Project kick-off: floor track for a six-axis robot arm

Machine shops want one arm to serve a row of machines. We will offer a floor track that carries the arm along the row as its seventh axis. It is sold complete with the arm, made to order at about 100 a year, as a middle-priced product.

**Arm (bought)**
- It handles 20 kg at 2.5 m reach and weighs about 410 kg.
- It stands on three feet, 120° apart, with six M16 bolts in pairs 40 mm apart at 270 mm radius, and two 25 mm locating sleeves. This pattern is provisional until the arm's drawing arrives.
- A hard stop puts about 6 kN m of overturning moment on its base.

**Track**
- Bed 8.5 m long between end faces, with at least 6.2 m of travel.
- Everything but the swinging arm stays within a 10.5 m bay. Width on the floor is at most 1.1 m.
- Arm's mounting face 500 to 650 mm above the floor.
- Carries up to 900 kg: arm, tooling and later additions. A spare gripper rides along.
- One 3 kW drive on 380 V three-phase. It reaches 1.3 m/s within a second and returns to ±0.2 mm.
- A carriage that overruns must stop safely at either end.
- At most 2.5 t with the arm. No piece over 5 m long, to pass customers' doors.
- Concrete floors up to 15 mm out of level.
- Indoor use over two shifts, with dust and some chips. No hand lubrication between monthly services. Fingers must be kept out of the moving drive.

The control cabinet is a separate project; tell that team what it must do.

We have the usual machine builder's shop: machining large and small, sheet work, welding, cutting, painting and assembly. Outside firms offer castings, forgings, mouldings, heat treatment, gears and catalogue units.

---

**What the carriage must survive**

1. **Design load.** I take 1,000 kg on the carriage, which leaves room above the 900 kg asked. The carriage itself is estimated at 370 kg, so 1,370 kg × 9.81 = 13.4 kN rests on the bed. A hard stop of the arm adds 6 kN m. With guides 600 mm apart, that is 10 kN more on one side. The worst beam load is 13.4 / 2 + 10 = 16.7 kN.

2. **Length budget.** The 8,500 mm bed holds two 30 mm end plates, two 55 mm buffers, 65 mm of free run at each end and 1,200 mm of carriage over its strikers. That leaves 7,000 mm of stroke.

**A bed that passes the door and still runs straight**

3. **Two welded sections.** One frame would break the 5 m limit, so I make sections of 4,490 and 3,950 mm. Flanges join them with eight M12 bolts and two reamed dowels. Rails and rack bridge the splice; none of their joints falls on it.

4. **Box tube beams.** Each beam is 160 x 120 x 6 tube in S235. Take the full 16.7 kN in the middle of a free 965 mm span, with I = 11.2 million mm⁴. Sag is 16,700 × 965³ / (48 × 210,000 × 11.2 million) = 0.13 mm, and stress is about 29 MPa. With four feet a side instead of five on the long section, the span grows to 1,287 mm and the sag to 0.32 mm; I allow 0.2. Cast iron beams with 12 mm walls would weigh 44 kg a metre against 24.5. Over 16.7 m that adds about 325 kg and breaks the 2.5 t limit.

5. **Straightness is machined in.** Steel pads are welded on the beams. After stress relief, seats 4 mm deep are cut into them. That removes the frame's bow and leaves a shoulder along each rail and the rack. Eccentric screws press the rails to their shoulders.

6. **Feet outside the beams.** Twenty feet have their levelling screws 52 mm outside the beams, where a spanner reaches them. A 22 mm gap under each foot takes up the floor. M16 studs in 22 mm holes allow 3 mm of alignment each way before the anchors are drilled.

**Carrying an arm that tries to tip**

7. **Six blocks on two size 35 rails.** With four blocks, the deck would span 980 mm under the arm. A third pair halves this, and the mid-span sag of a plate strip falls to an eighth. The riser stands between two pairs, and the drive and chain post use the other half of the deck. If the two pairs beside the riser take all of the 6 kN m, it adds 6.1 kN a block in pitch (6 / 0.49 / 2) and 5 kN in roll (6 / 0.6 / 2). Askew, that is up to 7.9 kN; with 3.4 kN of weight (13.4 / 4), 11.3 kN. Ball blocks of this size are rated near 40 kN.

8. **Deck and riser.** The S235 deck is 1,180 x 710 x 29 mm. Under it, the far blocks lie against a shoulder, and the near ones find their own rail before they are tightened. The deck's top is at 365 mm, too low for the arm, so a ribbed tube riser lifts the seat to 586 mm. Its S355 top plate is 500 x 550 mm.

**Seven metres at speed from 3 kW**

9. **Rack and pinion.** A 50 mm ball screw with 40 mm lead needs 1,950 rpm for 1.3 m/s. With a 44 mm root and 6.2 m between fixed ends, it whirls near 320 rpm. A helical rack has no such limit.

10. **Drive sizing.** A module 3 pinion with 21 teeth moves 210 mm a turn. Through 7:1, 3,000 rpm gives 1.5 m/s. Thrust is 14.3 N m × 7 × 0.95 / 0.0334 m = 2.85 kN rated, and three times that at peak. With the rotor, 1,460 kg move. Reaching 1.5 m/s in a second takes 2.2 kN. Peak reducer torque is 285 N m against a 300 N m rating.

11. **Adjustable mesh.** The reducer sits in a slotted cup that moves 1 mm toward the rack and 7 mm back. The teeth engage 6 mm, so the drive then lifts out.

**Stopping before the end plates**

12. **Two trips at each end.** A slow cam covers the last 450 mm of stroke, where more than 0.4 m/s trips the stop circuit. A limit cam trips it 10 mm past the stroke. The 20 N m brake gives 4.2 kN after 0.06 s. From 1.5 m/s it needs 480 of 515 mm; from 0.4 m/s, 52 of 55 mm. Unbraked at 0.4 m/s, 0.5 × 1,460 × 0.4² = 117 J reach two buffers of 120 J each.

**Chips, oil and leads**

13. **Sheet covers.** Bellows that pack to a tenth would cut the stroke to 7,000 / 1.22 = 5.7 m, under the target. Fixed covers with a lip over each rail cost no stroke, and the deck runs 23 mm below the lip.

14. **Lubrication and guarding.** A pump feeds the six blocks and a felt gear on the rack. A sheet guard and a bar enclose the gears under the deck.

15. **Leads.** Five leads run through a drag chain of 300 mm bend radius, 13 times the thickest lead. A separator parts power from signals. Each lead has its own size of socket in the bed, so none can be swapped.

**Making 100 a year**

- Beams, pads, feet and cross members: sawn stock, with no tooling to pay off.
- Gussets, knees, ribs, covers, trays and cams: laser-cut, and bent where needed.
- Flanges, end plates, deck and riser plates: plasma-cut. Flanges, deck and riser seats carry stock for facing.
- Bed sections: welded, straightened, stress relieved in one heat, then seats and ends milled in one set-up and the seats ground.
- Drive cup: milled, with the reducer's seat and pilot in one set-up.
- Rails, blocks, rack, pinion, reducer, servo, chain, buffers, pump and arm: bought.

**Assembly**

1. Set down the long section on its floor plates, slide the short one to it, dowel and bolt. Level, align and anchor.
2. Fit rails and rack, then trays, socket panel and cams.
3. Slide on the blocks and screw down the deck. Add strikers, felt gear, drive, guard and motor.
4. Fit lubrication, sensors, terminal box, chain post and gripper shelf.
5. Bolt on the riser, then fit chain, leads, end plates and covers.
6. Bolt on the arm, set home and limits, and run slowly.

For service, the covers come off from outside.

**Check against the brief**

- Bed 8.5 m: met; bolt heads add 16 mm at each end.
- Travel 6.2 m: met, 7.0 m.
- Bay 10.5 m: met, 9.3 m swept. The chain loop passes one end by about 0.42 m and the gripper shelf the other by 0.37 m. Both need keeping clear. A fence must enclose them and the arm's swing, at least 0.5 m clear of loop and shelf, and the cabinet must stop track and arm when its gate opens.
- Width 1.1 m: met, 964 mm over the floor plates.
- Mounting face: met, 586 mm.
- Arm's fixing: met as given. Check it against the arm's drawing before the riser top is drilled.
- 900 kg and 6 kN m: met by calculation for beams and blocks; deck, riser and splice are still to be worked out; the anchors' hold in the floor and the stiffness under the moving arm are to be tested.
- Spare gripper: it rides in a nest on the shelf; that it stays there in an emergency stop is to be tested.
- 3 kW, 380 V: met, 14.3 N m at 2,000 rpm.
- 1.3 m/s in a second: met by calculation, 1.5 m/s.
- ±0.2 mm: to be tested. The rack mesh alone has 0.15 mm of backlash; the reducer's play comes on top and must be added up first.
- Safe stop at the ends: missed as drawn, and the brake's stop is to be tested. By calculation the brake stops the carriage with only 3 and 35 mm to spare. The buffers cannot stop a full-speed run. The cabinet must have a safe speed monitor. Before release, shock absorbers that take 0.5 × 1,460 × 1.5² = 1,643 J a pair, and the drive's peak push of 3 × 2.85 = 8.55 kN all along their stroke, must replace the buffers. Their longer stroke comes out of the 0.8 m of travel to spare, and the end plates must be worked out for their force. The model still has the buffers and the end plates drawn for them, and lacks the fence, its gate's stop and the speed monitor.
- 2.5 t: met as drawn, about 2.33 t (bed 1.55, carriage 0.37, arm 0.41). Leads, shock absorbers and stronger end plates must fit into the 0.17 t left.
- Pieces under 5 m: met, 4.51 m with a dowel standing out.
- Floor 15 mm out: met, with 22 mm under each foot.
- Dust and chips: the rails are covered, but the rack lies in the open slot. That saves stroke but stays open: the guard needs brushes that clean the rack ahead of the gears, not in the model yet. Wear is then to be tested.
- Monthly lubrication: to be tested with the 0.5 l tank.
- Two shifts: life isn't worked out; the buyer must give the duty cycle.
- Fingers out of the drive: gaps are to be tested.
- Middle price: not costed.
- Cabinet: it must drive track and arm, keep the arm off bed and floor, feed brakes, pump and sensors, and cut both machines' torque on two channels. The program lists supplies and signals above its cables.

One more risk: at the far end of travel, about 3.7 m of the chain's upper run carries itself. That length and load must be compared with the chain maker's limit; beyond it, the run needs rollers. Its sag with all leads in is to be tested.

design.py (build123d, millimetres) builds the pieces and their assembly, and ends with product, the parts list, where each made piece names the folder of its shop programs. Its other words: bodies: what moves as one, the first standing still; joins: how the copies of a body hold; joints: a tree, each at 0 in the pose drawn; stops: copies that meet at the end of a range; loops: pins that close a linkage; couples: gears, screws, belts and cables; cables: drawn only; order: each copy with the way it comes from, and how far; show: about six seconds of the product at work; stands: false if it is held, hung or bolted down; mounted: what a wall, door or bench holds; carries: the load of its use; yearly: how many are made in a year; spec: the ratings, loads, sizes and flows of such a product; drives: what moves each axis; tools: tool points with their payload; tolerances: datums, sizes and fits that matter, by piece. Part 1 of 4:

FILE: design.py
"""Floor track (seventh axis), 8.5 m, 380 V, 3 kW, with the six-axis arm that it carries."""

import math
from collections import namedtuple

from build123d import *


# ---------------------------------------------------------------- bed
BED_L, END_T = 8500, 30
FRAME_X = BED_L / 2 - END_T
SPLICE_X = -270
Section = namedtuple("Section", "centre length foot_pitch")
LONG = Section((FRAME_X + SPLICE_X) / 2, FRAME_X - SPLICE_X, 965)
SHORT = Section((SPLICE_X - FRAME_X) / 2, FRAME_X + SPLICE_X, 835)
SECTIONS = (LONG, SHORT)
NEAR, FAR = -1, 1
SIDES = (NEAR, FAR)
BEAM_W, BEAM_H, BEAM_Y, BEAM_Z = 120, 160, 300, 187
BEAM_WALL, BEAM_R = 6, 12  # box tube 160 x 120 x 6
BEAM_IN, BEAM_OUT = BEAM_Y - BEAM_W / 2, BEAM_Y + BEAM_W / 2
BEAM_BOTTOM, BEAM_TOP = BEAM_Z - BEAM_H / 2, BEAM_Z + BEAM_H / 2
CROSS_W, CROSS_H, CROSS_WALL, CROSS_R, CROSS_TOP = 80, 60, 6, 12, 185  # cross members
FLANGE_T, FLANGE_BOTTOM, EAR_Y, EAR_TOP, NOTCH_Z = 18, 40, 408, 175, 165
INNER_EAR_Y, INNER_EAR_TOP = 195, 250  # for a bolt close under each rail
SPLICE_BOLTS = [(s * y, z) for s in SIDES for y, z in ((385, 150), (385, 95), (130, 100), (216, 230))]
SPLICE_DOWELS, DOWEL_D = [(s * 190, 100) for s in SIDES], 12  # reamed through both flanges, bolted up with the rail seats in line
END_BOLTS = [(s * 310, z) for s in SIDES for z in (217, 140)]
END_BOTTOM, END_IN = 45, 245
BUFFER_D, BUFFER_L, BUFFER_Z, BUFFER_STUD = 55, 55, 350, 45
KNEE_L, KNEE_H, KNEE_Y, RIB_T = 85, 65, 343, 12
CLEAR = {4: 4.5, 6: 6.6, 8: 9, 10: 11, 12: 13.5, 16: 17.5}
LEAD_IN = 1
PRESS, SLIP = 0.03, 0.03  # dowel holes are reamed so much under and over
CLINCH = {4: (5.4, 7.9, 2), 6: (8.7, 11, 4)}  # self-clinching nuts: shank, body, height
VENT_D, FLANGE_VENTS, RISER_VENT = 6, [(s * 285, 180) for s in SIDES], 60  # for each tube that is welded shut
EARTHS_Y, LUG_T, LUG_L = (-212, -182), 1.5, 18

# ---------------------------------------------------------------- feet
FEET_X = [s.centre + k * s.foot_pitch for s in SECTIONS for k in range(-2, 3)]
FOOT_L, FOOT_W, FOOT_T, FOOT_Y, FOOT_Z = 240, 190, 20, 355, 40
FOOT_TOP = FOOT_Z + FOOT_T
GUSSET_X, GUSSET_TOP, GUSSET_TOE, GUSSET_HEEL = 106, 160, 445, 265
JACK_Y, STUD_X, STUD_L, JACK_L = 412, 57, 130, 100
FLOOR_L, FLOOR_W, FLOOR_T = 420, 140, 18
STUD_HOLE, STUD_WASHER = 22, (17, 40, 6)  # the bed is pushed into line, 3 each way, under DIN 7349 washers
ANCHOR_X, ANCHOR_D, ANCHOR_TOP = 175, 20, 60  # M16 anchors: their 18 hammer drill goes through the floor plates once the bed is in line, and resin fills the ring gap

# ---------------------------------------------------------------- guides and rack
PAD_GAP, RAIL_PAD_W, RAIL_PAD_T, RACK_PAD_W, RACK_PAD_T = 1, 80, 24, 35, 15
RAIL_Z, RACK_Z = BEAM_TOP + RAIL_PAD_T, BEAM_TOP + RACK_PAD_T
RAIL_Y, RAIL_W, RAIL_H, RAIL_PITCH, RAIL_GRIP = 300, 34, 29, 80, 17  # size 35 profile rail; the caps of its screw holes are left off
RAIL_LONG, RAIL_SHORT = 3200, 1920  # the rails end short of the buffers
RAIL_X = RAIL_LONG + RAIL_SHORT / 2
RAIL_HOLES = [-RAIL_X + RAIL_PITCH * (k + 0.5) for k in range(round(2 * RAIL_X / RAIL_PITCH))]
RAIL_TAP_L, RAIL_DRILL_L = 16, 18.5
# Seats are milled so deep into the pads of the welded frame. That takes out its bow, and leaves a datum shoulder along each rail and the rack
SEAT_DEPTH, RAIL_SEAT = 4, (-31, RAIL_W / 2)
# Eccentric screws press a rail to its shoulder in pairs, of which one stands at each joint
ECCENTRIC_D, ECCENTRIC_H, ECCENTRIC_L, ECCENTRIC_AT, ECCENTRIC_TAP_L, ECCENTRIC_DRILL_L = 12, 5, 10, (0.9, 0.5), 12, 15
ECCENTRIC_Y = -(RAIL_W + ECCENTRIC_D) / 2 - ECCENTRIC_AT[1]
RAIL_CLAMPS = [x for k, x in enumerate(RAIL_HOLES) if k % 4 in (0, 3)]
BLOCK_L, BLOCK_W, BLOCK_H, BLOCK_HOLES = 112, 100, 48, (62, 82)  # size 35 flanged block
MODULE, TOOTH_PITCH, PRESSURE, BACKLASH = 3, 10, 20, 0.15  # helical rack, 19 deg 31' 42"
HELIX = math.degrees(math.acos(math.pi * MODULE / TOOTH_PITCH))
LEAN = math.tan(math.radians(HELIX))
FLANK = math.tan(math.radians(PRESSURE)) / math.cos(math.radians(HELIX))
RACK_L, RACK_S, RACK_COUNT, RACK_PITCH, RACK_EDGE, RACK_GRIP = 1000, 29, 8, 125, 9, 20
RACK_BACK, RACK_START = -248, -3800
PITCH_Y = RACK_BACK + RACK_S - MODULE
RACK_PAD_Y = (RAIL_PAD_W + RACK_PAD_W) / 2 - RAIL_Y
RACKS_X = [RACK_START + RACK_L * (k + 0.5) for k in range(RACK_COUNT)]
RACK_SEAT = (RACK_BACK - RACK_PAD_Y, RACK_PAD_W / 2)  # a length slides on it until a rack gauge drops into the joint; its screws then hold 17 kN
RACK_HOLES = [RACK_START + RACK_PITCH * (k + 0.5) for k in range(RACK_COUNT * RACK_L // RACK_PITCH)]
# Each section has its pads in two lengths, cut from 3 m bars and machined as one; the outer ones are alike
END_RAIL_PAD, END_RACK_PAD, RACK_END = 28 * RAIL_PITCH, 18 * RACK_PITCH, RACK_START + RACK_COUNT * RACK_L
Pad = namedtuple("Pad", "centre length")


def pad_row(start, end, outer):
    """The inner pads of the long and the short section, then their outer ones."""
    return [Pad((a + b) / 2, b - a) for a, b in ((SPLICE_X, end - outer), (start + outer, SPLICE_X), (end - outer, end), (start, start + outer))]


RAIL_PADS, RACK_PADS = pad_row(-RAIL_X, RAIL_X, END_RAIL_PAD), pad_row(RACK_START, RACK_END, END_RACK_PAD)

# ---------------------------------------------------------------- covers, trays, cams
SHEET_T, HEAVY_T, PLATE_T = 2, 4, 6
COVERS, COVER_GAP, COVER_TOP, COVER_BOTTOM, COVER_LIP = 5, 2, 390, 195, 80
COVER_PITCH = 2 * FRAME_X / COVERS
COVERS_X = [COVER_PITCH * (k - COVERS // 2) for k in range(COVERS)]
COVER_HOLES, COVER_SCREW_Z = (-735, 0, 735), 215
COVER_SCREWS = [x + dx for x in COVERS_X for dx in COVER_HOLES]
TRAY_START, TRAY_L, TRAY_W, TRAY_H, TRAY_GAP, TRAY_SCREW_Y = 220, 2000, 236, 40, 2, 100
TRAYS_X = [TRAY_START + TRAY_L / 2, TRAY_START + 1.5 * TRAY_L + TRAY_GAP]
TRAY_TOP = CROSS_TOP + SHEET_T
PANEL_X, PANEL_W, PANEL_H, PANEL_FOOT, SOCKET_Z = FEET_X[0], 330, 66, 60, 42
# Each lead's diameter, its lane in the chain, its socket's place and the thread of a round socket. No two sockets are of a size
Lead = namedtuple("Lead", "d lane socket thread")
LEADS = {"motor power": Lead(13, -58, -138, 25), "arm power": Lead(23, -28, -42, None), "encoder": Lead(8, 18, 55, 16), "arm signals": Lead(9, 38, 95, 20), "control": Lead(9, 58, 138, 18)}
ROUND_SOCKETS = {"Socket": LEADS["motor power"], "Encoder socket": LEADS["encoder"], "Signal socket": LEADS["arm signals"], "Control socket": LEADS["control"]}
POWER_FLANGE, POWER_CUTOUT, POWER_FLANGE_T = (140, 43, 4), (108, 35, 2), 5  # size 24B bulkhead housing
POWER_SCREWS = [(i * 65, j * 16) for i in (-1, 1) for j in (-1, 1)]
CAM_TOP, CAM_SCREW_Z, CAM_SLOT, CAM_GAP = 319, 235, 20, 2

# ---------------------------------------------------------------- carriage
STROKE = 7000
DECK_X, DECK_L, DECK_W, DECK_T, DECK_R = 3360, 1180, 710, 29, 10
TRACK_RANGE = [-STROKE / 2 - DECK_X, STROKE / 2 - DECK_X]
# The blocks lie in two rebates under the deck: the far row against its shoulder, the near row free to find its rail
REBATE_DEPTH, REBATES_Y = 3, {FAR: RAIL_Y - BLOCK_W / 2, NEAR: BLOCK_W / 2 + 2 - RAIL_Y}
BLOCK_TOP = RAIL_Z + BLOCK_H
DECK_Z = BLOCK_TOP - REBATE_DEPTH
DECK_TOP = DECK_Z + DECK_T
BLOCK_X, COUNTERBORE, COUNTERBORE_L = 490, 18, 11  # three blocks a rail, so that the riser stands between two pairs
OIL_PORT, OIL_BORE, PORT_RING, PORT_RECESS = 48, 2.5, (7, 1.5), (10.2, 1.2)  # a block's top port, with an O-ring
BLOCKS = [(DECK_X + k * BLOCK_X, side * RAIL_Y) for k in (-1, 0, 1) for side in SIDES]
STRIKER_L, STRIKER_H, STRIKER_T, STRIKER_Z, STRIKER_SCREW_Y = 100, 60, 10, 352, 35  # they meet the buffers' whole face
STRIKER_SINK, STRIKER_TAP_L, STRIKER_DRILL_L = 17.92, 18, 22  # for ISO 10642 M8
STRIKER_SCREWS = [(end, s * RAIL_Y + i * STRIKER_SCREW_Y) for end in (1, -1) for s in SIDES for i in (-1, 1)]
BLOCK_SCREWS = [(x + i * BLOCK_HOLES[0] / 2, y + j * BLOCK_HOLES[1] / 2) for x, y in BLOCKS for i in (-1, 1) for j in (-1, 1)]
SHELF_X, SHELF_L, SHELF_W = 2540, 600, 260
SHELF_SCREWS = [(x, s * 100) for x in (2788, 2822) for s in SIDES]
GRIPPER_AT, GRIPPER_TURN, FINGER_X, FINGER_T, FINGER_W = (2450, -45, DECK_TOP + PLATE_T), 35, 61, 18, 40
NEST_L, NEST_W, NEST_T, NEST_PLAY, NEST_SCREWS, NEST_WASHER = 180, 82, 20, 0.3, [(0, -25), (0, 25)], (6.4, 18, 1.6)
RISER_X, RISER_BASE, RISER_BASE_T, RISER_TOP_L, RISER_TOP_W, RISER_TOP_T = 3095, 450, 21.5, 500, 550, 27.5
RISER_TUBE, RISER_WALL, RISER_R, RISER_H, RISER_RIB_W, RISER_RIB_AT = 250, 8, 16, 172, 88, 85
RISER_BOLTS = [(i * 198, j * 198) for i in (-1, 0, 1) for j in (-1, 0, 1) if i or j]
RISER_DOWELS = [(-140, -200), (140, 200)]  # reamed from the deck's underside with the riser bolted on
DRIVER_HOLE, RISER_WINDOW = 18, 200  # in the top plate: over each bolt, and inside the tube

# ---------------------------------------------------------------- track drive
DRIVE_X, PINION_TEETH, RATIO = 3760, 21, 7
PINION_R = PINION_TEETH * TOOTH_PITCH / 2 / math.pi
DRIVE_Y = PITCH_Y + PINION_R
PINION_Z, PINION_B, PINION_L, PINION_HUB, PINION_FILLET = 283, 30, 58, 52, 1.5
TOOTH_CHAMFER = (8, 1.5)  # the tooth ends fall away from below the root
SHAFT_D, KEY_W, KEYWAY_TO, KEYWAY_R = 32, 10, 19.3, 0.5  # DIN 6885 keyway for a 32 shaft
END_WASHER_D, END_WASHER_T, LOCK_WASHER_T = 44, 6, 2
CUP_L, CUP_W, CUP_T, CUP_R = 220, 150, 16, 12
CUP_BOSS, CUP_DROP, CUP_POCKET, CUP_SINK = 140, 25, 122, 9
PILOT_D, REDUCER_PCD = 90, 108  # output face of a size 120 planetary reducer
REDUCER_SCREWS = [(REDUCER_PCD / 2 * math.cos(a), REDUCER_PCD / 2 * math.sin(a)) for a in (math.radians(22.5 + 45 * k) for k in range(8))]
CUP_SCREWS, MESH_TRAVEL = [(i * 88, j * 48) for i in (-1, 1) for j in (-1, 1)], 8
CUP_SLOTS = [(x, y + 1 - MESH_TRAVEL / 2) for x, y in CUP_SCREWS]  # 1 toward the rack to set the mesh, 7 back to clear the teeth
REDUCER_Z, REDUCER_L, REDUCER_SIDE, MOTOR_ADAPTER_L = DECK_TOP - CUP_SINK, 139, 116, 30
MOTOR_Z = REDUCER_Z + REDUCER_L + MOTOR_ADAPTER_L
SUN_R, PLANET_R, PLANET_D, PLANET_Z, PLANET_B, PLANET_PIN = 8.1, 28.35, 39.5, 72, 26, 14  # sun 18, planets 45, ring 108 teeth of module 0.9
CLAMP_X, CLAMP_Y, CLAMP_Z = 18, 9, 12
MOTOR_PCD, MOTOR_SPIGOT = 145, 110  # 130 frame servo flange
MOTOR_SCREWS = [(i * MOTOR_PCD / 8**0.5, j * MOTOR_PCD / 8**0.5) for i in (-1, 1) for j in (-1, 1)]
PUSH_L, PUSH_W, PUSH_H, PUSH_GAP, PUSH_Z, PUSH_SCREW_X, PUSH_HOLD_X = 110, 25, 20, 10, 9, 40, 15
PUSH_Y = DRIVE_Y + CUP_W / 2 + PUSH_GAP + PUSH_W / 2
Servo = namedtuple("Servo", "side flange length shaft reach")
TRACK_MOTOR = Servo(115, 130, 335, 24, 50)
MOTOR_LID, SEAM = 20, 1.5
GUARD_X, GUARD_L, GUARD_TAB, GUARD_FLOOR, GUARD_WALL_Y, GUARD_WALL_TOP = 3704, 328, 28, 257, -119, 329
GUARD_STEPS = [(-246, DECK_Z), (-214, 316), (-230, 262)]  # its edge, and up to what height: over, beside and under the rack
GUARD_SCREWS = [(i * (GUARD_L / 2 + 16), y) for i in (-1, 1) for y in (-190, -220)]
GUARD_BAR_L, GUARD_BAR_W, GUARD_BAR_H, GUARD_BAR_SCREWS = 266, 12, 25, [(-115, 0), (-40, 0)]
GUARD_BAR_AT = (GUARD_X + (GUARD_BAR_L - GUARD_L) / 2, -256)

# ---------------------------------------------------------------- lubrication
FELT_X, FELT_TEETH, FELT_Z, FELT_B = DRIVE_X - 17 * TOOTH_PITCH, 18, 284, 25
FELT_Y = PITCH_Y + FELT_TEETH * TOOTH_PITCH / 2 / math.pi
OILER_L, OILER_W, OILER_T, OILER_SCREW_X = 80, 30, 20, 27
PUMP_AT, PUMP_SCREWS, PUMP_SOCKET_L = (3495, 190), [(-38, -38), (38, 38)], 10
MANIFOLD_AT, MANIFOLD_SCREW_Y, OUTLETS, OUTLET_PITCH, TUBE_Z = (3520, 15), 78, range(-3, 4), 20, DECK_TOP + 8
ELBOWS = [(x - OIL_PORT, y, 180) if x > DECK_X else (x + OIL_PORT, y, 0 if x < DECK_X else math.copysign(90, -y)) for x, y in BLOCKS]
ELBOW_STUD, AXLE_STUD = 7, 16
AXLE_END = DECK_Z - OILER_T + AXLE_STUD - FELT_Z
FELT_STEM = DECK_TOP - FELT_Z - AXLE_END  # the felt gear's elbow reaches through the deck into the axle

# ---------------------------------------------------------------- ends of the stroke
# With 1,000 kg on the carriage, 1,460 kg move, the rotor counted; the brake gives 4.2 kN after 0.06 s.
# Over a slow cam, more than SLOW_SPEED trips the stop circuit: from 1.5 m/s the brake needs 480 of the 515 to the buffers.
# A limit cam trips it at any speed: from SLOW_SPEED the brake needs 52 of 55. Unbraked, that is 117 J for two buffers of 120 J.
SLOW_ZONE, SLOW_SPEED, SWITCH_AFTER = 450, 400, 10
SENSORS_X, SLOW_LANE, LIMIT_LANE, SENSOR_Z, SENSOR_L = (3897, 3933), 220, 184, CAM_TOP + 2, 65
SENSORS = [(x, y) for y in (LIMIT_LANE, SLOW_LANE) for x in SENSORS_X]
TRIPS = [(SENSORS_X[1] + TRACK_RANGE[1] + SWITCH_AFTER, 1), (SENSORS_X[0] + TRACK_RANGE[0] - SWITCH_AFTER, -1)]
Cam = namedtuple("Cam", "length width screw_x")
LIMIT_CAM, SLOW_CAM = Cam(110, 70, 30), Cam(SLOW_ZONE + SWITCH_AFTER - CAM_GAP, 35, 180)
CAMS_X = {LIMIT_CAM: [x + end * LIMIT_CAM.length / 2 for x, end in TRIPS], SLOW_CAM: [x - end * (CAM_GAP + SLOW_CAM.length / 2) for x, end in TRIPS]}
CAM_SCREWS = [x + i * cam.screw_x for cam, places in CAMS_X.items() for x in places for i in (-1, 1)]

# ---------------------------------------------------------------- drag chain, its post and the terminal box
LINK_P, LINK_W, LINK_H, LINK_PLATE, LINK_PIN, LINK_BAR, LINK_PLAY = 70, 170, 62, 5, 20, 5, 0.3
# The chain's own stops allow 0 to 13.4 degrees a link, so that the upper run carries itself; the links are drawn freer
LINK_BACK, LINK_BEND = 3, 27
LOWER_LINKS, BEND_JOINTS, UPPER_LINKS = 50, 14, 4
LINKS = LOWER_LINKS + BEND_JOINTS - 1 + UPPER_LINKS
CHAIN_X, CHAIN_Z, CHAIN_FOOT_X, CHAIN_FOOT_T = 790, TRAY_TOP + LINK_PLAY + LINK_H / 2, 25, 5
LEAD_CLAMP_TOP, LEAD_CLAMP_SLIT, LEAD_CLAMP_SCREWS = 18, 1, (-70, 0, 70)  # the strain relief in each end bracket
CHAIN_END_X = CHAIN_X + (LOWER_LINKS - UPPER_LINKS) * LINK_P
CHAIN_END_Z = CHAIN_Z + LINK_P / math.tan(math.pi / 2 / BEND_JOINTS)
CROSS_X = sorted(FEET_X[:5] + [CHAIN_X - CHAIN_FOOT_X]) + FEET_X[5:]
POST_X, POST_W, POST_FLANGE, POST_WINDOW, POST_WINDOW_Z = 3942, 250, 40, (250, 120, 8), 155
POST_FOOT_X, POST_FOOT_L, POST_FOOT_W, POST_FOOT_T = 3914, 72, 330, 12
POST_SCREWS = [(POST_FOOT_X + i * 20, s * 148) for i in (-1, 1) for s in SIDES]
LEDGE_X, LEDGE_L, LEDGE_W, LEDGE_SLOT, LEDGE_SLOT_X, BRACE = 4008, 256, 264, (44, 150, 10), 3910, 140
LEDGE_Z = CHAIN_END_Z - LINK_H / 2 - LINK_PLAY - PLATE_T
POST_H = LEDGE_Z - DECK_TOP - POST_FOOT_T
BOX_X, BOX_Y, BOX_Z, BOX_L, BOX_D, BOX_H, ROOF_SKIRT = 3720, 130, DECK_TOP + PLATE_T, 300, 109, 344, 70
BOX_FLOOR = [(65, -36), (65, -6), (155, -6), (155, 118), (147, 118), (147, 146), (113, 146), (113, 118)]  # half, with its ears
BOX_EARS = [(i * x, y) for x, y in ((45, -20), (130, 133)) for i in (-1, 1)]
LID_Z, LID_H, LID_RIM, GASKET_T, GASKET_SQUEEZE = 180, 320, 24, 2, 0.3
LID_SCREWS = [(i * (BOX_L - LID_RIM) / 2, j * (LID_H - LID_RIM) / 2) for i in (-1, 0, 1) for j in (-1, 0, 1) if i or j]
LID_SEAT = HEAVY_T + GASKET_T - GASKET_SQUEEZE
BOX_STUD, LID_STUD, DECK_EARTH = (-60, 0, 58), (-60, 30, SHEET_T), (3608, 10)  # earth points
STRIP_W, STRIP_D, STRIP_SCREWS_Z, TERMINAL_PITCH = 44, 62, (58, 258), 6
GLAND_X, GLANDS_Z, GLAND_PLAY, WIRE_D = 112, (70, 110, 150, 190, 230), 0.4, 4
LARGE_GLANDS = [(i * GLAND_X, GLANDS_Z[-1]) for i in (1, -1)]  # M16: the control cable in, the pump's out
SMALL_GLANDS = [(GLAND_X, z) for z in GLANDS_Z[:-1]] + [(-GLAND_X, GLANDS_Z[0])]  # M12: four sensors, and the deck's earth wire

# ---------------------------------------------------------------- arm: X forward, Y to its left, Z up
ARM_X, ARM_Z = 3145, DECK_TOP + RISER_BASE_T + RISER_H + RISER_TOP_T
SHOULDER_X, SHOULDER_Z, LOWER_L, ELBOW_Z, FORE_L, FLANGE_X = 175, 495, 1095, 175, 1230, 85
POSE = (0, -33.5, 59, 0, 85, 0)
ARM_RANGES = ((-180, 180), (-90, 150), (-180, 75), (-400, 400), (-120, 120), (-400, 400))
ARM_FEET, ARM_FOOT_R, ARM_FOOT_W, ARM_FOOT_T, BASE_RELIEF = (0, 120, 240), 292, 80, 32, 18
ARM_BOLT_R, ARM_BOLT_PAIR, ARM_WASHER, SLEEVE_D, SLEEVE_L = 270, 40, (17, 30, 3), 25, 14
ARM_BOLTS = [tuple(Vector(ARM_BOLT_R, s * ARM_BOLT_PAIR / 2).rotate(Axis.Z, a))[:2] for a in ARM_FEET for s in SIDES]
ARM_SLEEVES = [ARM_BOLTS[2], ARM_BOLTS[5]]
SLEEVE_LAND, SLEEVE_RELIEF, SLEEVE_POSITION = 3, 0.5, 0.05  # one sleeve centres the arm, and the relieved one only clocks it
JOINT_Y, BASE_H, BASE_BACK, GEAR_1_Z, TUBE_X, WRIST_X = -135, 165, -285, 115, 277, 925
SHOULDER_R, DRUM_R, OIL_PLUG_AT = 166, 105, (-20, -112)
CONNECTOR_BACK, HOODS_Y = BASE_BACK - 90, (45, -35)
HOSE_D, CLIP_R, HOSE_FORK, HOSE_WAY, BRANCH_WAY = 24, 18, Vector(-64, 221, 430), Vector(-0.25, -0.4, 1), Vector(0.9, 0.25, 0.3)
Gearbox = namedtuple("Gearbox", "d length bore offset ratio")
GEARS = {1: Gearbox(250, 95, 44, 150, 160), 2: Gearbox(250, 95, 44, 48, 185), 3: Gearbox(190, 75, 36, 55, 150), 4: Gearbox(170, 60, 30, 70, 60), 5: Gearbox(42, 30, 6, 24, 16), 6: Gearbox(56, 40, 7, 0, 60)}
MOTORS = {1: Servo(122, 130, 290, 24, 85), 3: Servo(100, 100, 150, 19, 75), 4: Servo(80, 80, 160, 16, 45), 5: Servo(50, 50, 110, 8, 18), 6: Servo(44, 44, 70, 6, 20)}
MOTORS[2] = MOTORS[1]
FORK_Y, FORK_ROOT, WRIST_R, WRIST_Y = 34, 100, 62, 75
# Axis 5: 0.64 N m through a 16:1 reducer and bevel gears of 12 and 54 teeth, module 1.5, drawn at their pitch cones
CROWN_RATIO, BEVEL_R, BEVEL_B, BEVEL_Y, BEVEL_BEARING, GEAR_5_X = 4.5, 9, 12, 48, (15, 21, 12), 1126
CROWN_R = CROWN_RATIO * BEVEL_R
BEVEL_BEARING_X = FORE_L - CROWN_R - 2 - BEVEL_BEARING[2]
# Sections of the castings: place along the link, its two spans across, corner.
COLUMN_ROWS = [(235, -70, 120, -105, 105, 60), (285, -72, 190, -125, 110, 55), (350, -55, 255, -128, 92, 45), (420, -20, 290, -128, 62, 35), (495, 25, 300, -124, 40, 30)]
LOWER_ROWS = [(0, -135, 135, -258, -139, 24), (200, -138, 128, -262, -138, 26), (480, -110, 112, -262, -138, 26), (880, -98, 92, -258, -138, 26), (1095, -94, 98, -254, -139, 24)]
WINDOW_X, WINDOWS_Z, WINDOW, DAMPER_AT = 5, (485, 735), (62, 108, 24), (-55, JOINT_Y - 7, LOWER_L - 160)
HOOD_ROWS = [(-168, -88, 88, 60, 135, 20), (-128, -112, 112, -82, 312, 48), (-100, -130, 130, -112, 336, 58), (60, -130, 130, -120, 350, 58), (112, -130, 130, -70, 354, 58)]
BULGE_ROWS = [(72, -135, 100, -112, 175, 45), (180, -120, 96, -108, 150, 42), (200, -100, 80, -92, 130, 36)]
BULGE_RIM, BULGE_SCREWS, HOOD_SCREWS, HOOD_SEAM_Z = (88, 104, -100, 155), [(58, 84), (50, -55)], [(92, 278), (92, 198)], 90
HOOD_BOSSES = [(-75, 20, -120), (-30, 150, -114)]
NOSE_ROWS = [(112, -130, 130, 5, 354, 62), (175, -130, 130, 10, 356, 72), (250, -124, 124, 30, 322, 74), (272, -100, 100, 65, 288, 60)]
WRIST_ROWS = [(WRIST_X, -45, 45, -45, 45, 44), (965, -56, 56, -50, 58, 38), (1005, -75, 75, -58, 70, 24), (1110, -75, 75, -61, 64, 18), (FORE_L, -75, 75, -61, 61, 16)]
TUBE_ROWS = [(TUBE_X + 14, 74), (330, 66), (375, 53), (450, 49), (WRIST_X, 44)]

BASE = Location((ARM_X, 0, ARM_Z), (0, 0, 180))
TURRET = BASE * Rot(0, 0, POSE[0])
LOWER = TURRET * Location((SHOULDER_X, 0, SHOULDER_Z), (0, POSE[1], 0))
ELBOW = LOWER * Location((0, 0, LOWER_L), (0, POSE[2], 0))
FORE = ELBOW * Location((0, 0, ELBOW_Z), (POSE[3], 0, 0))
TILT = FORE * Location((FORE_L, 0, 0), (0, POSE[4], 0))
TOOL = TILT * Location((FLANGE_X, 0, 0), (POSE[5], 0, 0))

X, Y, Z = Vector(1, 0, 0), Vector(0, 1, 0), Vector(0, 0, 1)
CUT = Mode.SUBTRACT
ON_BASE = (Align.CENTER, Align.CENTER, Align.MIN)


# ================================================================ features
def facing(at, way, across=None):
    """A place whose z points that way."""
    return Plane(at, x_dir=across or (Y if abs(way.X) > 0.5 else X), z_dir=way).location


def block(x0, x1, y0, y1, z0, z1, mode=Mode.ADD):
    with Locations(((x0 + x1) / 2, (y0 + y1) / 2, (z0 + z1) / 2)):
        Box(abs(x1 - x0), abs(y1 - y0), abs(z1 - z0), mode=mode)


def rods(d, starts, way, length, mode=Mode.ADD):
    with Locations(*[facing(at, way) for at in starts]):
        Cylinder(d / 2, length, align=ON_BASE, mode=mode)


def holes(d, points, z0, z1):
    rods(d, [(x, y, z0) for x, y in points], Z, z1 - z0, CUT)


def blind_holes(d, points, z0, z1):
    """They end in the drill's point."""
    holes(d, points, z0, z1)
    with Locations(*[facing((x, y, z0), -Z) for x, y in points]):
        Cone(d / 2, 0, 0.3 * d, align=ON_BASE, mode=CUT)


def outline(points, r=0, plane=Plane.XY):
    with BuildSketch(plane) as sketch:
        with BuildLine():
            Polyline(*points, close=True)
        make_face()
        if r:
            fillet(sketch.vertices(), r)
    return sketch.sketch


def mirrored(half):
    return half + [(-u, v) for u, v in reversed(half)]


def spin(points, mode=Mode.ADD):
    """Revolves (radius, z) points about Z."""
    revolve(outline(points, plane=Plane.XZ), Axis.Z, mode=mode)


def slab(length, width, r, z0, z1, at=(0, 0), mode=Mode.ADD):
    with BuildSketch(Plane.XY.offset(z0)) as sketch:
        with Locations(at):
            RectangleRounded(length, width, r)
    extrude(sketch.sketch, z1 - z0, mode=mode)


def slots(length, d, points, plane, depth, angle=0):
    with BuildSketch(plane) as sketch:
        with Locations(*points):
            SlotOverall(length, d, rotation=angle)
    extrude(sketch.sketch, depth, both=True, mode=CUT)


def hexagon(across, z0, z1, mode=Mode.ADD):
    with BuildSketch(Plane.XY.offset(z0)) as sketch:
        RegularPolygon(across / 2, 6, major_radius=False)
    extrude(sketch.sketch, z1 - z0, mode=mode)


def screw_heads(starts, way, d):
    """Socket heads on a bought unit."""
    rods(d, starts, way, d / 2)
    rods(d / 2, [Vector(at) + way * (d / 4) for at in starts], way, d / 4, CUT)


def tube_section(w, h, wall, r, plane):
    with BuildSketch(plane) as sketch:
        RectangleRounded(w, h, r)
        RectangleRounded(w - 2 * wall, h - 2 * wall, r - wall, mode=CUT)
    return sketch.sketch


def folded(corners, t, plane):
    """Section of bent sheet, by the corners of its middle line; the inside radius is one thickness."""
    with BuildSketch(plane) as sketch:
        with BuildLine():
            FilletPolyline(*corners, radius=1.5 * t)
        trace(line_width=t)
    return sketch.sketch


def sections(rows, plane, wall=0, facets=False):
    """Sections of a casting, or with a wall those of the room in it."""
    out = []
    for at, u0, u1, v0, v1, corner in rows:
        with BuildSketch(plane.offset(at)) as sketch:
            with Locations(((u0 + u1) / 2, (v0 + v1) / 2)):
                Rectangle(u1 - u0 - 2 * wall, v1 - v0 - 2 * wall)
            if facets:
                chamfer(sketch.vertices(), corner - 0.6 * wall)
                fillet(sketch.vertices(), corner / 3)
            else:
                fillet(sketch.vertices(), corner - wall)
        out.append(sketch.sketch.face())
    return out


def helical_teeth(teeth, width):
    """Right-hand involute wheel on z = 0, with a tooth on +X there."""
    r = teeth * TOOTH_PITCH / 2 / math.pi
    base, root, tip = r / math.hypot(1, FLANK), r - 1.25 * MODULE, r + MODULE
    involute = lambda q: math.tan(math.acos(base / q)) - math.acos(base / q)
    half = lambda q: (TOOTH_PITCH / 2 - BACKLASH) / 2 / r + involute(r) - involute(max(q, base))
    radii = [root + (tip - root) * k / 5 for k in range(6)]
    polar = lambda q, a: (q * math.cos(a), q * math.sin(a))
    with BuildSketch() as sketch:
        with BuildLine():
            for k in range(teeth):
                a, b = 2 * math.pi * k / teeth, 2 * math.pi * (k + 1) / teeth
                Spline(*[polar(q, a - half(q)) for q in radii])
                ThreePointArc(polar(tip, a - half(tip)), polar(tip, a), polar(tip, a + half(tip)))
                Spline(*[polar(q, a + half(q)) for q in reversed(radii)])
                ThreePointArc(polar(root, a + half(root)), polar(root, (a + b) / 2), polar(root, b - half(root)))
        make_face()
    return Solid.extrude_linear_with_rotation(sketch.sketch.face(), (0, 0, 0), (0, 0, width), math.degrees(width * LEAN / r))


def within(section, xs):
    return [x - section.centre for x in xs if abs(x - section.centre) < section.length / 2]


# ================================================================ bed: two welded sections
def beam_holes(section, side):
    """M6 holes in a beam, as (x, y, z) on its face: covers outside, cams inside."""
    cams = CAM_SCREWS if side == FAR else []
    return [(x, side * BEAM_W / 2, COVER_SCREW_Z - BEAM_Z) for x in within(section, COVER_SCREWS)] + [(x, -side * BEAM_W / 2, CAM_SCREW_Z - BEAM_Z) for x in within(section, cams)]


def beam(section, side):
    with BuildPart() as part:
        extrude(tube_section(BEAM_W, BEAM_H, BEAM_WALL, BEAM_R, Plane.YZ), section.length / 2 - FLANGE_T, both=True)
        for at in beam_holes(section, side):
            rods(6, [at], Y * -math.copysign(1, at[1]), BEAM_WALL, CUT)
    return part.part


def make_long_near_beam():
    return beam(LONG, NEAR)


def make_long_far_beam():
    return beam(LONG, FAR)


def make_short_near_beam():
    return beam(SHORT, NEAR)


def make_short_far_beam():
    return beam(SHORT, FAR)


def seated_bar(pad, width, t, seat):
    Box(pad.length - 2 * PAD_GAP, width, t + SEAT_DEPTH, align=ON_BASE)
    block(-pad.length / 2, pad.length / 2, *seat, t, t + SEAT_DEPTH, CUT)


def rail_pad(pad):
    """Its holes are blind, so that the beam under it stays shut."""
    screws, clamps = [(x, 0) for x in within(pad, RAIL_HOLES)], [(x, ECCENTRIC_Y) for x in within(pad, RAIL_CLAMPS)]
    with BuildPart() as part:
        seated_bar(pad, RAIL_PAD_W, RAIL_PAD_T, RAIL_SEAT)
        holes(8, screws, RAIL_PAD_T - RAIL_TAP_L, RAIL_PAD_T)
        blind_holes(6.8, screws, RAIL_PAD_T - RAIL_DRILL_L, RAIL_PAD_T)
        holes(6, clamps, RAIL_PAD_T - ECCENTRIC_TAP_L, RAIL_PAD_T)
        blind_holes(5, clamps, RAIL_PAD_T - ECCENTRIC_DRILL_L, RAIL_PAD_T)
    return part.part


def rack_pad(pad):
    y = RACK_BACK + RACK_EDGE - RACK_PAD_Y
    with BuildPart() as part:
        seated_bar(pad, RACK_PAD_W, RACK_PAD_T, RACK_SEAT)
        holes(8, [(x, y) for x in within(pad, RACK_HOLES)], 0, RACK_PAD_T)
    return part.part


def make_long_rail_pad():
    return rail_pad(RAIL_PADS[0])


def make_short_rail_pad():
    return rail_pad(RAIL_PADS[1])


def make_end_rail_pad():
    return rail_pad(RAIL_PADS[2])


def make_long_rack_pad():
    return rack_pad(RACK_PADS[0])


def make_short_rack_pad():
    return rack_pad(RACK_PADS[1])


def make_end_rack_pad():
    return rack_pad(RACK_PADS[2])


def make_cross_member():
    with BuildPart() as part:
        extrude(tube_section(CROSS_W, CROSS_H, CROSS_WALL, CROSS_R, Plane.XZ), BEAM_IN, both=True)
        holes(6, [(0, y) for y in (-TRAY_SCREW_Y, TRAY_SCREW_Y, *EARTHS_Y)], 0, CROSS_H / 2)
        holes(VENT_D, [(0, 0)], -CROSS_H / 2, 0)
    return part.part


def make_section_flange():
    """Two of them face each other at the splice; each grips one dowel and slips over the other."""
    half = [(EAR_Y, FLANGE_BOTTOM), (EAR_Y, EAR_TOP), (BEAM_OUT, EAR_TOP), (BEAM_OUT, BEAM_TOP), (BEAM_IN, BEAM_TOP), (BEAM_IN, INNER_EAR_TOP), (INNER_EAR_Y, INNER_EAR_TOP), (INNER_EAR_Y, NOTCH_Z)]
    with BuildPart() as part:
        extrude(outline(mirrored(half), 6), FLANGE_T, dir=Z)
        holes(CLEAR[12], SPLICE_BOLTS, 0, FLANGE_T)
        holes(DOWEL_D - PRESS, SPLICE_DOWELS[:1], 0, FLANGE_T)
        holes(DOWEL_D + SLIP, SPLICE_DOWELS[1:], 0, FLANGE_T)
        holes(VENT_D, FLANGE_VENTS, 0, FLANGE_T)
        holes(16, END_BOLTS, 0, FLANGE_T)
    return part.part


def make_flange_knee():
    with BuildPart() as part:
        extrude(outline([(0, 0), (0, -KNEE_H), (RIB_T, -KNEE_H), (KNEE_L, -RIB_T), (KNEE_L, 0)]), RIB_T, dir=Z)
    return part.part


def make_foot_plate():
    with BuildPart() as part:
        Box(FOOT_L, FOOT_W, FOOT_T, align=ON_BASE)
        holes(16, [(0, FOOT_Y - JACK_Y)], 0, FOOT_T)
        holes(STUD_HOLE, [(i * STUD_X, FOOT_Y - JACK_Y) for i in (-1, 1)], 0, FOOT_T)
    return part.part


def make_foot_gusset():
    """Cradles the beam's corner; its origin is that corner."""
    toe, heel, foot, top = BEAM_OUT - GUSSET_TOE, BEAM_OUT - GUSSET_HEEL, FOOT_TOP - BEAM_BOTTOM, GUSSET_TOP - BEAM_BOTTOM
    with BuildPart() as part:
        with BuildSketch() as sketch:
            add(outline([(toe, foot), (heel, foot), (heel, 0), (0, 0), (0, top), (-RIB_T, top), (toe, foot + RIB_T)]))
            fillet(sketch.vertices().sort_by_distance((0, 0, 0))[0], RIB_T / 2)
        extrude(amount=RIB_T, dir=Z)
    return part.part


def make_floor_plate():
    with BuildPart() as part:
        Box(FLOOR_L, FLOOR_W, FLOOR_T, align=ON_BASE)
        holes(16, [(i * STUD_X, 0) for i in (-1, 1)], 0, FLOOR_T)
        holes(ANCHOR_D, [(i * ANCHOR_X, 0) for i in (-1, 1)], 0, FLOOR_T)
    return part.part


def make_end_plate():
    half = [(BEAM_OUT + SHEET_T, END_BOTTOM), (BEAM_OUT + SHEET_T, COVER_TOP), (END_IN, COVER_TOP), (END_IN, NOTCH_Z)]
    with BuildPart() as part:
        extrude(outline(mirrored(half), 6), END_T, dir=Z)
        holes(CLEAR[16], END_BOLTS, 0, END_T)
        holes(CLEAR[12], [(s * RAIL_Y, BUFFER_Z) for s in SIDES], 0, END_T)
    return part.part


# ================================================================ bent sheet, by the middle line of its section
COVER_FOLD = [(-SHEET_T / 2, COVER_BOTTOM - COVER_SCREW_Z), (-SHEET_T / 2, COVER_TOP - COVER_SCREW_Z - SHEET_T / 2), (COVER_LIP - SHEET_T, COVER_TOP - COVER_SCREW_Z - SHEET_T / 2)]
TRAY_FOLD = mirrored([((TRAY_W - SHEET_T) / 2, TRAY_H), ((TRAY_W - SHEET_T) / 2, SHEET_T / 2)])
PANEL_FOLD = [(-PANEL_FOOT / 2, HEAVY_T / 2), ((PANEL_FOOT - HEAVY_T) / 2, HEAVY_T / 2), ((PANEL_FOOT - HEAVY_T) / 2, PANEL_H)]
CAM_FOLDS = {cam: [(-HEAVY_T / 2, -CAM_SLOT), (-HEAVY_T / 2, CAM_TOP - CAM_SCREW_Z - HEAVY_T / 2), (-cam.width, CAM_TOP - CAM_SCREW_Z - HEAVY_T / 2)] for cam in CAMS_X}
POST_FOLD = mirrored([((POST_W - HEAVY_T) / 2, POST_FLANGE), ((POST_W - HEAVY_T) / 2, HEAVY_T / 2)])
ROOF_L, ROOF_FOLD = BOX_L + 4 * SHEET_T, [(BOX_D + 3 * HEAVY_T, BOX_H + SHEET_T / 2), (-1.5 * SHEET_T, BOX_H + SHEET_T / 2), (-1.5 * SHEET_T, BOX_H - ROOF_SKIRT)]
BOX_FOLD = mirrored([((BOX_L - SHEET_T) / 2, BOX_D), ((BOX_L - SHEET_T) / 2, SHEET_T / 2)])
GUARD_FOLD = mirrored([(GUARD_L / 2 + GUARD_TAB, DECK_Z - SHEET_T / 2), (GUARD_L / 2, DECK_Z - SHEET_T / 2), (GUARD_L / 2, GUARD_FLOOR)])
GUARD_EDGE, GUARD_WALL_L = GUARD_WALL_Y - 1.5 * SHEET_T, GUARD_L - 6 * SHEET_T
GUARD_WALL_FOLD = [(GUARD_EDGE - SHEET_T, GUARD_FLOOR), (GUARD_WALL_Y, GUARD_FLOOR), (GUARD_WALL_Y, GUARD_WALL_TOP)]


def make_cover():
    with BuildPart() as part:
        extrude(folded(COVER_FOLD, SHEET_T, Plane.YZ), (COVER_PITCH - COVER_GAP) / 2, both=True)
        rods(CLEAR[6], [(x, 0, 0) for x in COVER_HOLES], -Y, SHEET_T, CUT)
    return part.part


def tray_holes(centre):
    return [(x - centre, s * TRAY_SCREW_Y) for x in CROSS_X if abs(x - centre) < TRAY_L / 2 for s in SIDES]


def tray(centre):
    with BuildPart() as part:
        extrude(folded(TRAY_FOLD, SHEET_T, Plane.YZ), TRAY_L / 2, both=True)
        holes(CLEAR[6], tray_holes(centre), 0, SHEET_T)
    return part.part


def make_entry_tray():
    return tray(TRAYS_X[0])


def make_end_tray():
    return tray(TRAYS_X[1])


def socket_at(lead, dx=0, dz=0):
    """On the panel's back, in its own coordinates."""
    return dx - lead.socket, PANEL_FOOT / 2, SOCKET_Z + dz


def make_socket_panel():
    with BuildPart() as part:
        extrude(folded(PANEL_FOLD, HEAVY_T, Plane.YZ), PANEL_W / 2, both=True)
        holes(CLEAR[6], [(s * TRAY_SCREW_Y, 0) for s in SIDES], 0, HEAVY_T)
        for lead in ROUND_SOCKETS.values():
            rods(lead.thread + GLAND_PLAY, [socket_at(lead)], -Y, HEAVY_T, CUT)
        with BuildSketch(Plane(socket_at(LEADS["arm power"]), x_dir=X, z_dir=-Y)):
            RectangleRounded(*POWER_CUTOUT)
        extrude(amount=HEAVY_T, mode=CUT)
        rods(4, [socket_at(LEADS["arm power"], *at) for at in POWER_SCREWS], -Y, HEAVY_T, CUT)
    return part.part


def switch_cam(cam):
    with BuildPart() as part:
        extrude(folded(CAM_FOLDS[cam], HEAVY_T, Plane.YZ), cam.length / 2, both=True)
        slots(CAM_SLOT, CLEAR[6], [(i * cam.screw_x, 0) for i in (-1, 1)], Plane.XZ, HEAVY_T)
    return part.part


def make_limit_cam():
    """Reaches under both lanes of sensors."""
    return switch_cam(LIMIT_CAM)


def make_slow_cam():
    """Reaches under the outer lane only; its inner end is also the home mark."""
    return switch_cam(SLOW_CAM)


def make_chain_post():
    with BuildPart() as part:
        extrude(folded(POST_FOLD, HEAVY_T, Plane.YZ), POST_H / 2, both=True)
        slab(*POST_WINDOW, 0, HEAVY_T, (POST_WINDOW_Z - POST_H / 2, 0), CUT)
    return part.part


def make_terminal_box():
    """Back and sides; floor, roof and frame are seam-welded to it all round."""
    with BuildPart() as part:
        extrude(folded(BOX_FOLD, SHEET_T, Plane.XY), BOX_H, dir=Z)
        for thread, glands in ((16, LARGE_GLANDS), (12, SMALL_GLANDS)):
            rods(thread + GLAND_PLAY, [(x, 0, z) for x, z in glands], Y, SHEET_T, CUT)
        rods(CLINCH[4][0], [(0, 0, z) for z in STRIP_SCREWS_Z], Y, SHEET_T, CUT)
        rods(6, [BOX_STUD], Y, SHEET_T, CUT)
    return part.part


def make_box_floor():
    with BuildPart() as part:
        extrude(outline(mirrored(BOX_FLOOR), 3), PLATE_T, dir=Z)
        holes(CLEAR[8], BOX_EARS, 0, PLATE_T)
    return part.part


def make_box_roof():
    with BuildPart() as part:
        extrude(folded(ROOF_FOLD, SHEET_T, Plane.YZ), ROOF_L / 2, both=True)
    return part.part


def box_opening(t):
    slab(BOX_L - 2 * LID_RIM, LID_H - 2 * LID_RIM, 6, 0, t, mode=CUT)


def make_box_frame():
    """The gasket's seat, about the middle of the opening; its y points down."""
    with BuildPart() as part:
        block(-BOX_L / 2, BOX_L / 2, LID_Z - BOX_H, LID_Z, 0, HEAVY_T)
        box_opening(HEAVY_T)
        holes(4, LID_SCREWS, 0, HEAVY_T)
    return part.part


def make_box_gasket():
    with BuildPart() as part:
        slab(BOX_L, LID_H, 6, 0, GASKET_T)
        box_opening(GASKET_T)
        holes(CLEAR[4], LID_SCREWS, 0, GASKET_T)
    return part.part


def make_gear_guard():
    """Hangs under the deck round the pinion and the felt gear, and is notched for the rack."""
    (over, _), (beside, rack_top), (under, rack_bottom) = GUARD_STEPS
    with BuildPart() as part:
        extrude(folded(GUARD_FOLD, SHEET_T, Plane.XZ.offset(-GUARD_EDGE)), GUARD_EDGE - over, dir=-Y)
        extrude(folded(GUARD_WALL_FOLD, SHEET_T, Plane.YZ), GUARD_WALL_L / 2, both=True)
        block(-GUARD_L, GUARD_L, over, under, 0, rack_top, CUT)
        block(-GUARD_L, GUARD_L, over, beside, rack_bottom, rack_top, CUT)
        holes(CLINCH[6][0], GUARD_SCREWS, DECK_Z - SHEET_T, DECK_Z)
    return part.part


def make_box_lid():
    with BuildPart() as part:
        slab(BOX_L, LID_H, 6, 0, SHEET_T)
        holes(CLEAR[4], LID_SCREWS, 0, SHEET_T)
        rods(6, [LID_STUD], -Z, SHEET_T, CUT)
    return part.part


# ================================================================ carriage
def shifted(points, dx, dy=0):
    return [(x + dx, y + dy) for x, y in points]


PUSH_HOLDS = [(DRIVE_X + i * PUSH_HOLD_X, PUSH_Y) for i in (-1, 1)]
OILER_SCREWS = [(FELT_X + i * OILER_SCREW_X, FELT_Y) for i in (-1, 1)]
BOX_SCREWS = shifted(BOX_EARS, BOX_X, BOX_Y)
MANIFOLD_SCREWS = shifted([(0, s * MANIFOLD_SCREW_Y) for s in SIDES], *MANIFOLD_AT)
DECK_HOLES = [  # kind, size, places along the bed
    ("clear", CLEAR[10], BLOCK_SCREWS),
    ("clear", CLEAR[6], OILER_SCREWS + shifted(GUARD_SCREWS, GUARD_X) + shifted(GUARD_BAR_SCREWS, *GUARD_BAR_AT)),
    ("clear", CLEAR[8], [(FELT_X, FELT_Y)]),
    ("ream", DOWEL_D - PRESS, shifted(RISER_DOWELS, RISER_X)),
    ("tap", 16, shifted(RISER_BOLTS, RISER_X)),
    ("tap", 12, shifted(CUP_SCREWS, DRIVE_X, DRIVE_Y)),
    ("fine", 12, SENSORS),
    ("tap", 8, PUSH_HOLDS + POST_SCREWS + BOX_SCREWS + SHELF_SCREWS),
    ("tap", 6, MANIFOLD_SCREWS + shifted(PUMP_SCREWS, *PUMP_AT) + [(x, y) for x, y, _ in ELBOWS] + [DECK_EARTH]),
]


def make_deck():
    with BuildPart() as part:
        slab(DECK_L, DECK_W, DECK_R, 0, DECK_T)
        for side, y in REBATES_Y.items():
            block(-DECK_L / 2, DECK_L / 2, y, side * DECK_W / 2, 0, REBATE_DEPTH, CUT)
        slots(CUP_BOSS + 4 + MESH_TRAVEL, CUP_BOSS + 4, [(DRIVE_X - DECK_X, DRIVE_Y + MESH_TRAVEL / 2)], Plane.XY, DECK_T, 90)
        for _, d, points in DECK_HOLES:
            holes(d, shifted(points, -DECK_X), 0, DECK_T)
        holes(COUNTERBORE, shifted(BLOCK_SCREWS, -DECK_X), DECK_T - COUNTERBORE_L, DECK_T)
        with Locations(*[facing((end * DECK_L / 2, y, STRIKER_Z - DECK_Z), X * end) for end, y in STRIKER_SCREWS]):
            holes(8, [(0, 0)], -STRIKER_TAP_L, 0)
            blind_holes(6.8, [(0, 0)], -STRIKER_DRILL_L, 0)
    return part.part


def make_striker():
    with BuildPart() as part:
        Box(STRIKER_L, STRIKER_H, STRIKER_T, align=ON_BASE)
        with Locations(*[(i * STRIKER_SCREW_Y, 0, STRIKER_T) for i in (-1, 1)]):
            CounterSinkHole(CLEAR[8] / 2, STRIKER_SINK / 2, counter_sink_angle=90)
    return part.part


NEST_HOLES = shifted([tuple(Vector(at).rotate(Axis.Z, GRIPPER_TURN))[:2] for at in NEST_SCREWS], GRIPPER_AT[0] - SHELF_X, GRIPPER_AT[1])


def make_tool_shelf():
    with BuildPart() as part:
        slab(SHELF_L, SHELF_W, 10, 0, PLATE_T)
        holes(CLEAR[8], shifted(SHELF_SCREWS, -SHELF_X), 0, PLATE_T)
        holes(6, NEST_HOLES, 0, PLATE_T)
    return part.part

def make_gripper_nest():
    """The fingers stand in its two windows, so that the gripper can neither slide nor tip."""
    with BuildPart() as part:
        slab(NEST_L, NEST_W, 10, 0, NEST_T)
        with Locations(*[(i * FINGER_X, 0) for i in (-1, 1)]):
            Box(FINGER_T + 2 * NEST_PLAY, FINGER_W + 2 * NEST_PLAY, NEST_T, align=ON_BASE, mode=CUT)
        holes(CLEAR[6], NEST_SCREWS, 0, NEST_T)
    return part.part


def make_riser_base():
    with BuildPart() as part:
        slab(RISER_BASE, RISER_BASE, 10, 0, RISER_BASE_T)
        holes(CLEAR[16], RISER_BOLTS, 0, RISER_BASE_T)
        holes(DOWEL_D + SLIP, RISER_DOWELS, 0, RISER_BASE_T)
        holes(RISER_VENT, [(0, 0)], 0, RISER_BASE_T)
    return part.part


def make_riser_tube():
    with BuildPart() as part:
        extrude(tube_section(RISER_TUBE, RISER_TUBE, RISER_WALL, RISER_R, Plane.XY), RISER_H)
    return part.part


def make_riser_rib():
    snipe = RISER_WALL
    with BuildPart() as part:
        extrude(outline([(snipe, 0), (RISER_RIB_W, 0), (RISER_RIB_W, RISER_H), (snipe, RISER_H), (0, RISER_H - snipe), (0, snipe)]), RIB_T, dir=Z)
    return part.part


def on_riser(points):
    """Points of the arm's base, from the riser's middle."""
    return [(ARM_X - RISER_X - x, -y) for x, y in points]


def make_riser_top():
    """The arm's three feet stand on it."""
    with BuildPart() as part:
        slab(RISER_TOP_L, RISER_TOP_W, 10, 0, RISER_TOP_T)
        holes(RISER_WINDOW, [(0, 0)], 0, RISER_TOP_T)
        holes(DRIVER_HOLE, RISER_BOLTS, 0, RISER_TOP_T)
        holes(16, on_riser(ARM_BOLTS), 0, RISER_TOP_T)
        blind_holes(SLEEVE_D - PRESS, on_riser(ARM_SLEEVES), RISER_TOP_T - SLEEVE_L / 2, RISER_TOP_T)
    return part.part


def make_post_foot():
    with BuildPart() as part:
        slab(POST_FOOT_L, POST_FOOT_W, 5, 0, POST_FOOT_T)
        holes(CLEAR[8], shifted(POST_SCREWS, -POST_FOOT_X), 0, POST_FOOT_T)
    return part.part


LEDGE_SCREWS = [(CHAIN_END_X - CHAIN_FOOT_X - LEDGE_X, s * TRAY_SCREW_Y) for s in SIDES]


def make_chain_ledge():
    with BuildPart() as part:
        slab(LEDGE_L, LEDGE_W, 5, 0, PLATE_T)
        slab(*LEDGE_SLOT, 0, PLATE_T, (LEDGE_SLOT_X - LEDGE_X, 0), CUT)
        holes(6, LEDGE_SCREWS, 0, PLATE_T)
    return part.part


def make_ledge_brace():
    with BuildPart() as part:
        extrude(outline([(0, 0), (0, -BRACE), (PLATE_T, -BRACE), (BRACE, -PLATE_T), (BRACE, 0)]), PLATE_T, dir=Z)
    return part.part


# ================================================================ track drive
def make_drive_cup():
    """Seats the reducer below the deck's top, and slides in its slots to set the mesh or to leave it."""
    pilot = PILOT_D / 2
    with BuildPart() as part:
        slab(CUP_L, CUP_W, CUP_R, 0, CUP_T)
        rods(CUP_BOSS, [(0, 0, 0)], -Z, CUP_DROP)
        holes(CUP_POCKET, [(0, 0)], -CUP_SINK, CUP_T)
        spin([(0, -CUP_DROP), (pilot, -CUP_DROP), (pilot, -CUP_SINK - LEAD_IN), (pilot + LEAD_IN, -CUP_SINK), (0, -CUP_SINK)], CUT)
        holes(CLEAR[8], REDUCER_SCREWS, -CUP_DROP, 0)
        slots(CLEAR[12] + MESH_TRAVEL, CLEAR[12], CUP_SLOTS, Plane.XY, CUP_T, 90)
    return part.part


def make_push_block():
    with BuildPart() as part:
        Box(PUSH_L, PUSH_W, PUSH_H, align=ON_BASE)
        holes(CLEAR[8], [(i * PUSH_HOLD_X, 0) for i in (-1, 1)], 0, PUSH_H)
        rods(8, [(i * PUSH_SCREW_X, -PUSH_W / 2, PUSH_Z) for i in (-1, 1)], Y, PUSH_W, CUT)
    return part.part


def make_pinion():
    c, bore, hub, tip, (run, fall) = LEAD_IN, SHAFT_D / 2, PINION_HUB / 2, PINION_R + MODULE, TOOTH_CHAMFER
    with BuildPart() as part:
        add(helical_teeth(PINION_TEETH, PINION_B))
        for z, way in ((0, 1), (PINION_B, -1)):
            spin([(tip - 2 * run, z - way * fall), (tip + run, z - way * fall), (tip + run, z + 2 * way * fall)], CUT)
        spin([(0, PINION_B), (hub, PINION_B), (hub, PINION_L - c), (hub - c, PINION_L), (0, PINION_L)])
        fillet([e for e in part.edges().filter_by(GeomType.CIRCLE).filter_by_position(Axis.Z, PINION_B - 0.1, PINION_B + 0.1) if abs(e.radius - hub) < 0.1], PINION_FILLET)
        spin([(0, 0), (bore + c, 0), (bore, c), (bore, PINION_L - c), (bore + c, PINION_L), (0, PINION_L)], CUT)
        slab(KEYWAY_TO, KEY_W, KEYWAY_R, 0, PINION_L, (KEYWAY_TO / 2, 0), CUT)
    return part.part


def make_end_washer():
    r, bore = END_WASHER_D / 2, CLEAR[12] / 2
    with BuildPart() as part:
        spin([(bore, 0), (r, 0), (r, END_WASHER_T - LEAD_IN), (r - LEAD_IN, END_WASHER_T), (bore, END_WASHER_T)])
    return part.part


def make_guard_bar():
    """Shuts the gap over the rack behind the gear guard, up to the runner block."""
    with BuildPart() as part:
        Box(GUARD_BAR_L, GUARD_BAR_W, GUARD_BAR_H, align=ON_BASE)
        holes(6, GUARD_BAR_SCREWS, 0, GUARD_BAR_H)
    return part.part


def make_oiler_block():
    with BuildPart() as part:
        Box(OILER_L, OILER_W, OILER_T, align=ON_BASE)
        holes(12, [(0, 0)], 0, OILER_T)
        holes(6, [(i * OILER_SCREW_X, 0) for i in (-1, 1)], 0, OILER_T)
    return part.part


# ================================================================ bought: guides, rack, chain
def rail_section(play=0):
    w, h = RAIL_W / 2 + play, RAIL_H + play
    return outline(mirrored([(w, 0), (w, 7), (w - 4, 11), (w - 4, 16), (w, 20), (w, 25), (w - 4, h)]), plane=Plane.YZ)


def make_rail(length):
    points = [(RAIL_PITCH * (k + 0.5) - length / 2, 0) for k in range(length // RAIL_PITCH)]
    with BuildPart() as part:
        extrude(rail_section(), length / 2, both=True)
        holes(CLEAR[8], points, 0, RAIL_H)
        holes(14, points, RAIL_GRIP, RAIL_H)
    return part.part


def make_runner_block():
    """Steel body, end caps with wipers, and an oil port on top of one cap, with the recess for its O-ring."""
    with BuildPart() as part:
        extrude(outline(mirrored([(35, 7.5), (35, 30), (BLOCK_W / 2, 30), (BLOCK_W / 2, BLOCK_H)]), plane=Plane.YZ), 40, both=True)
        block(-BLOCK_L / 2, BLOCK_L / 2, -34, 34, 8, BLOCK_H - 0.5)
        extrude(rail_section(0.05), BLOCK_L, both=True, mode=CUT)
        holes(10, [(i * BLOCK_HOLES[0] / 2, j * BLOCK_HOLES[1] / 2) for i in (-1, 1) for j in (-1, 1)], 30, BLOCK_H)
        rods(14, [(OIL_PORT, 0, BLOCK_H)], -Z, 1)
        rods(PORT_RECESS[0], [(OIL_PORT, 0, BLOCK_H)], -Z, PORT_RECESS[1], CUT)
        holes(OIL_BORE, [(OIL_PORT, 0)], 0, BLOCK_H)
    return part.part


def make_rail_clamp():
    """Eccentric screw, turned until its head bears on the rail."""
    with BuildPart() as part:
        rods(6, [(0, 0, 0)], -Z, ECCENTRIC_L)
        rods(ECCENTRIC_D, [(*ECCENTRIC_AT, 0)], Z, ECCENTRIC_H)
        hexagon(4, 1.5, ECCENTRIC_H, CUT)
    return part.part
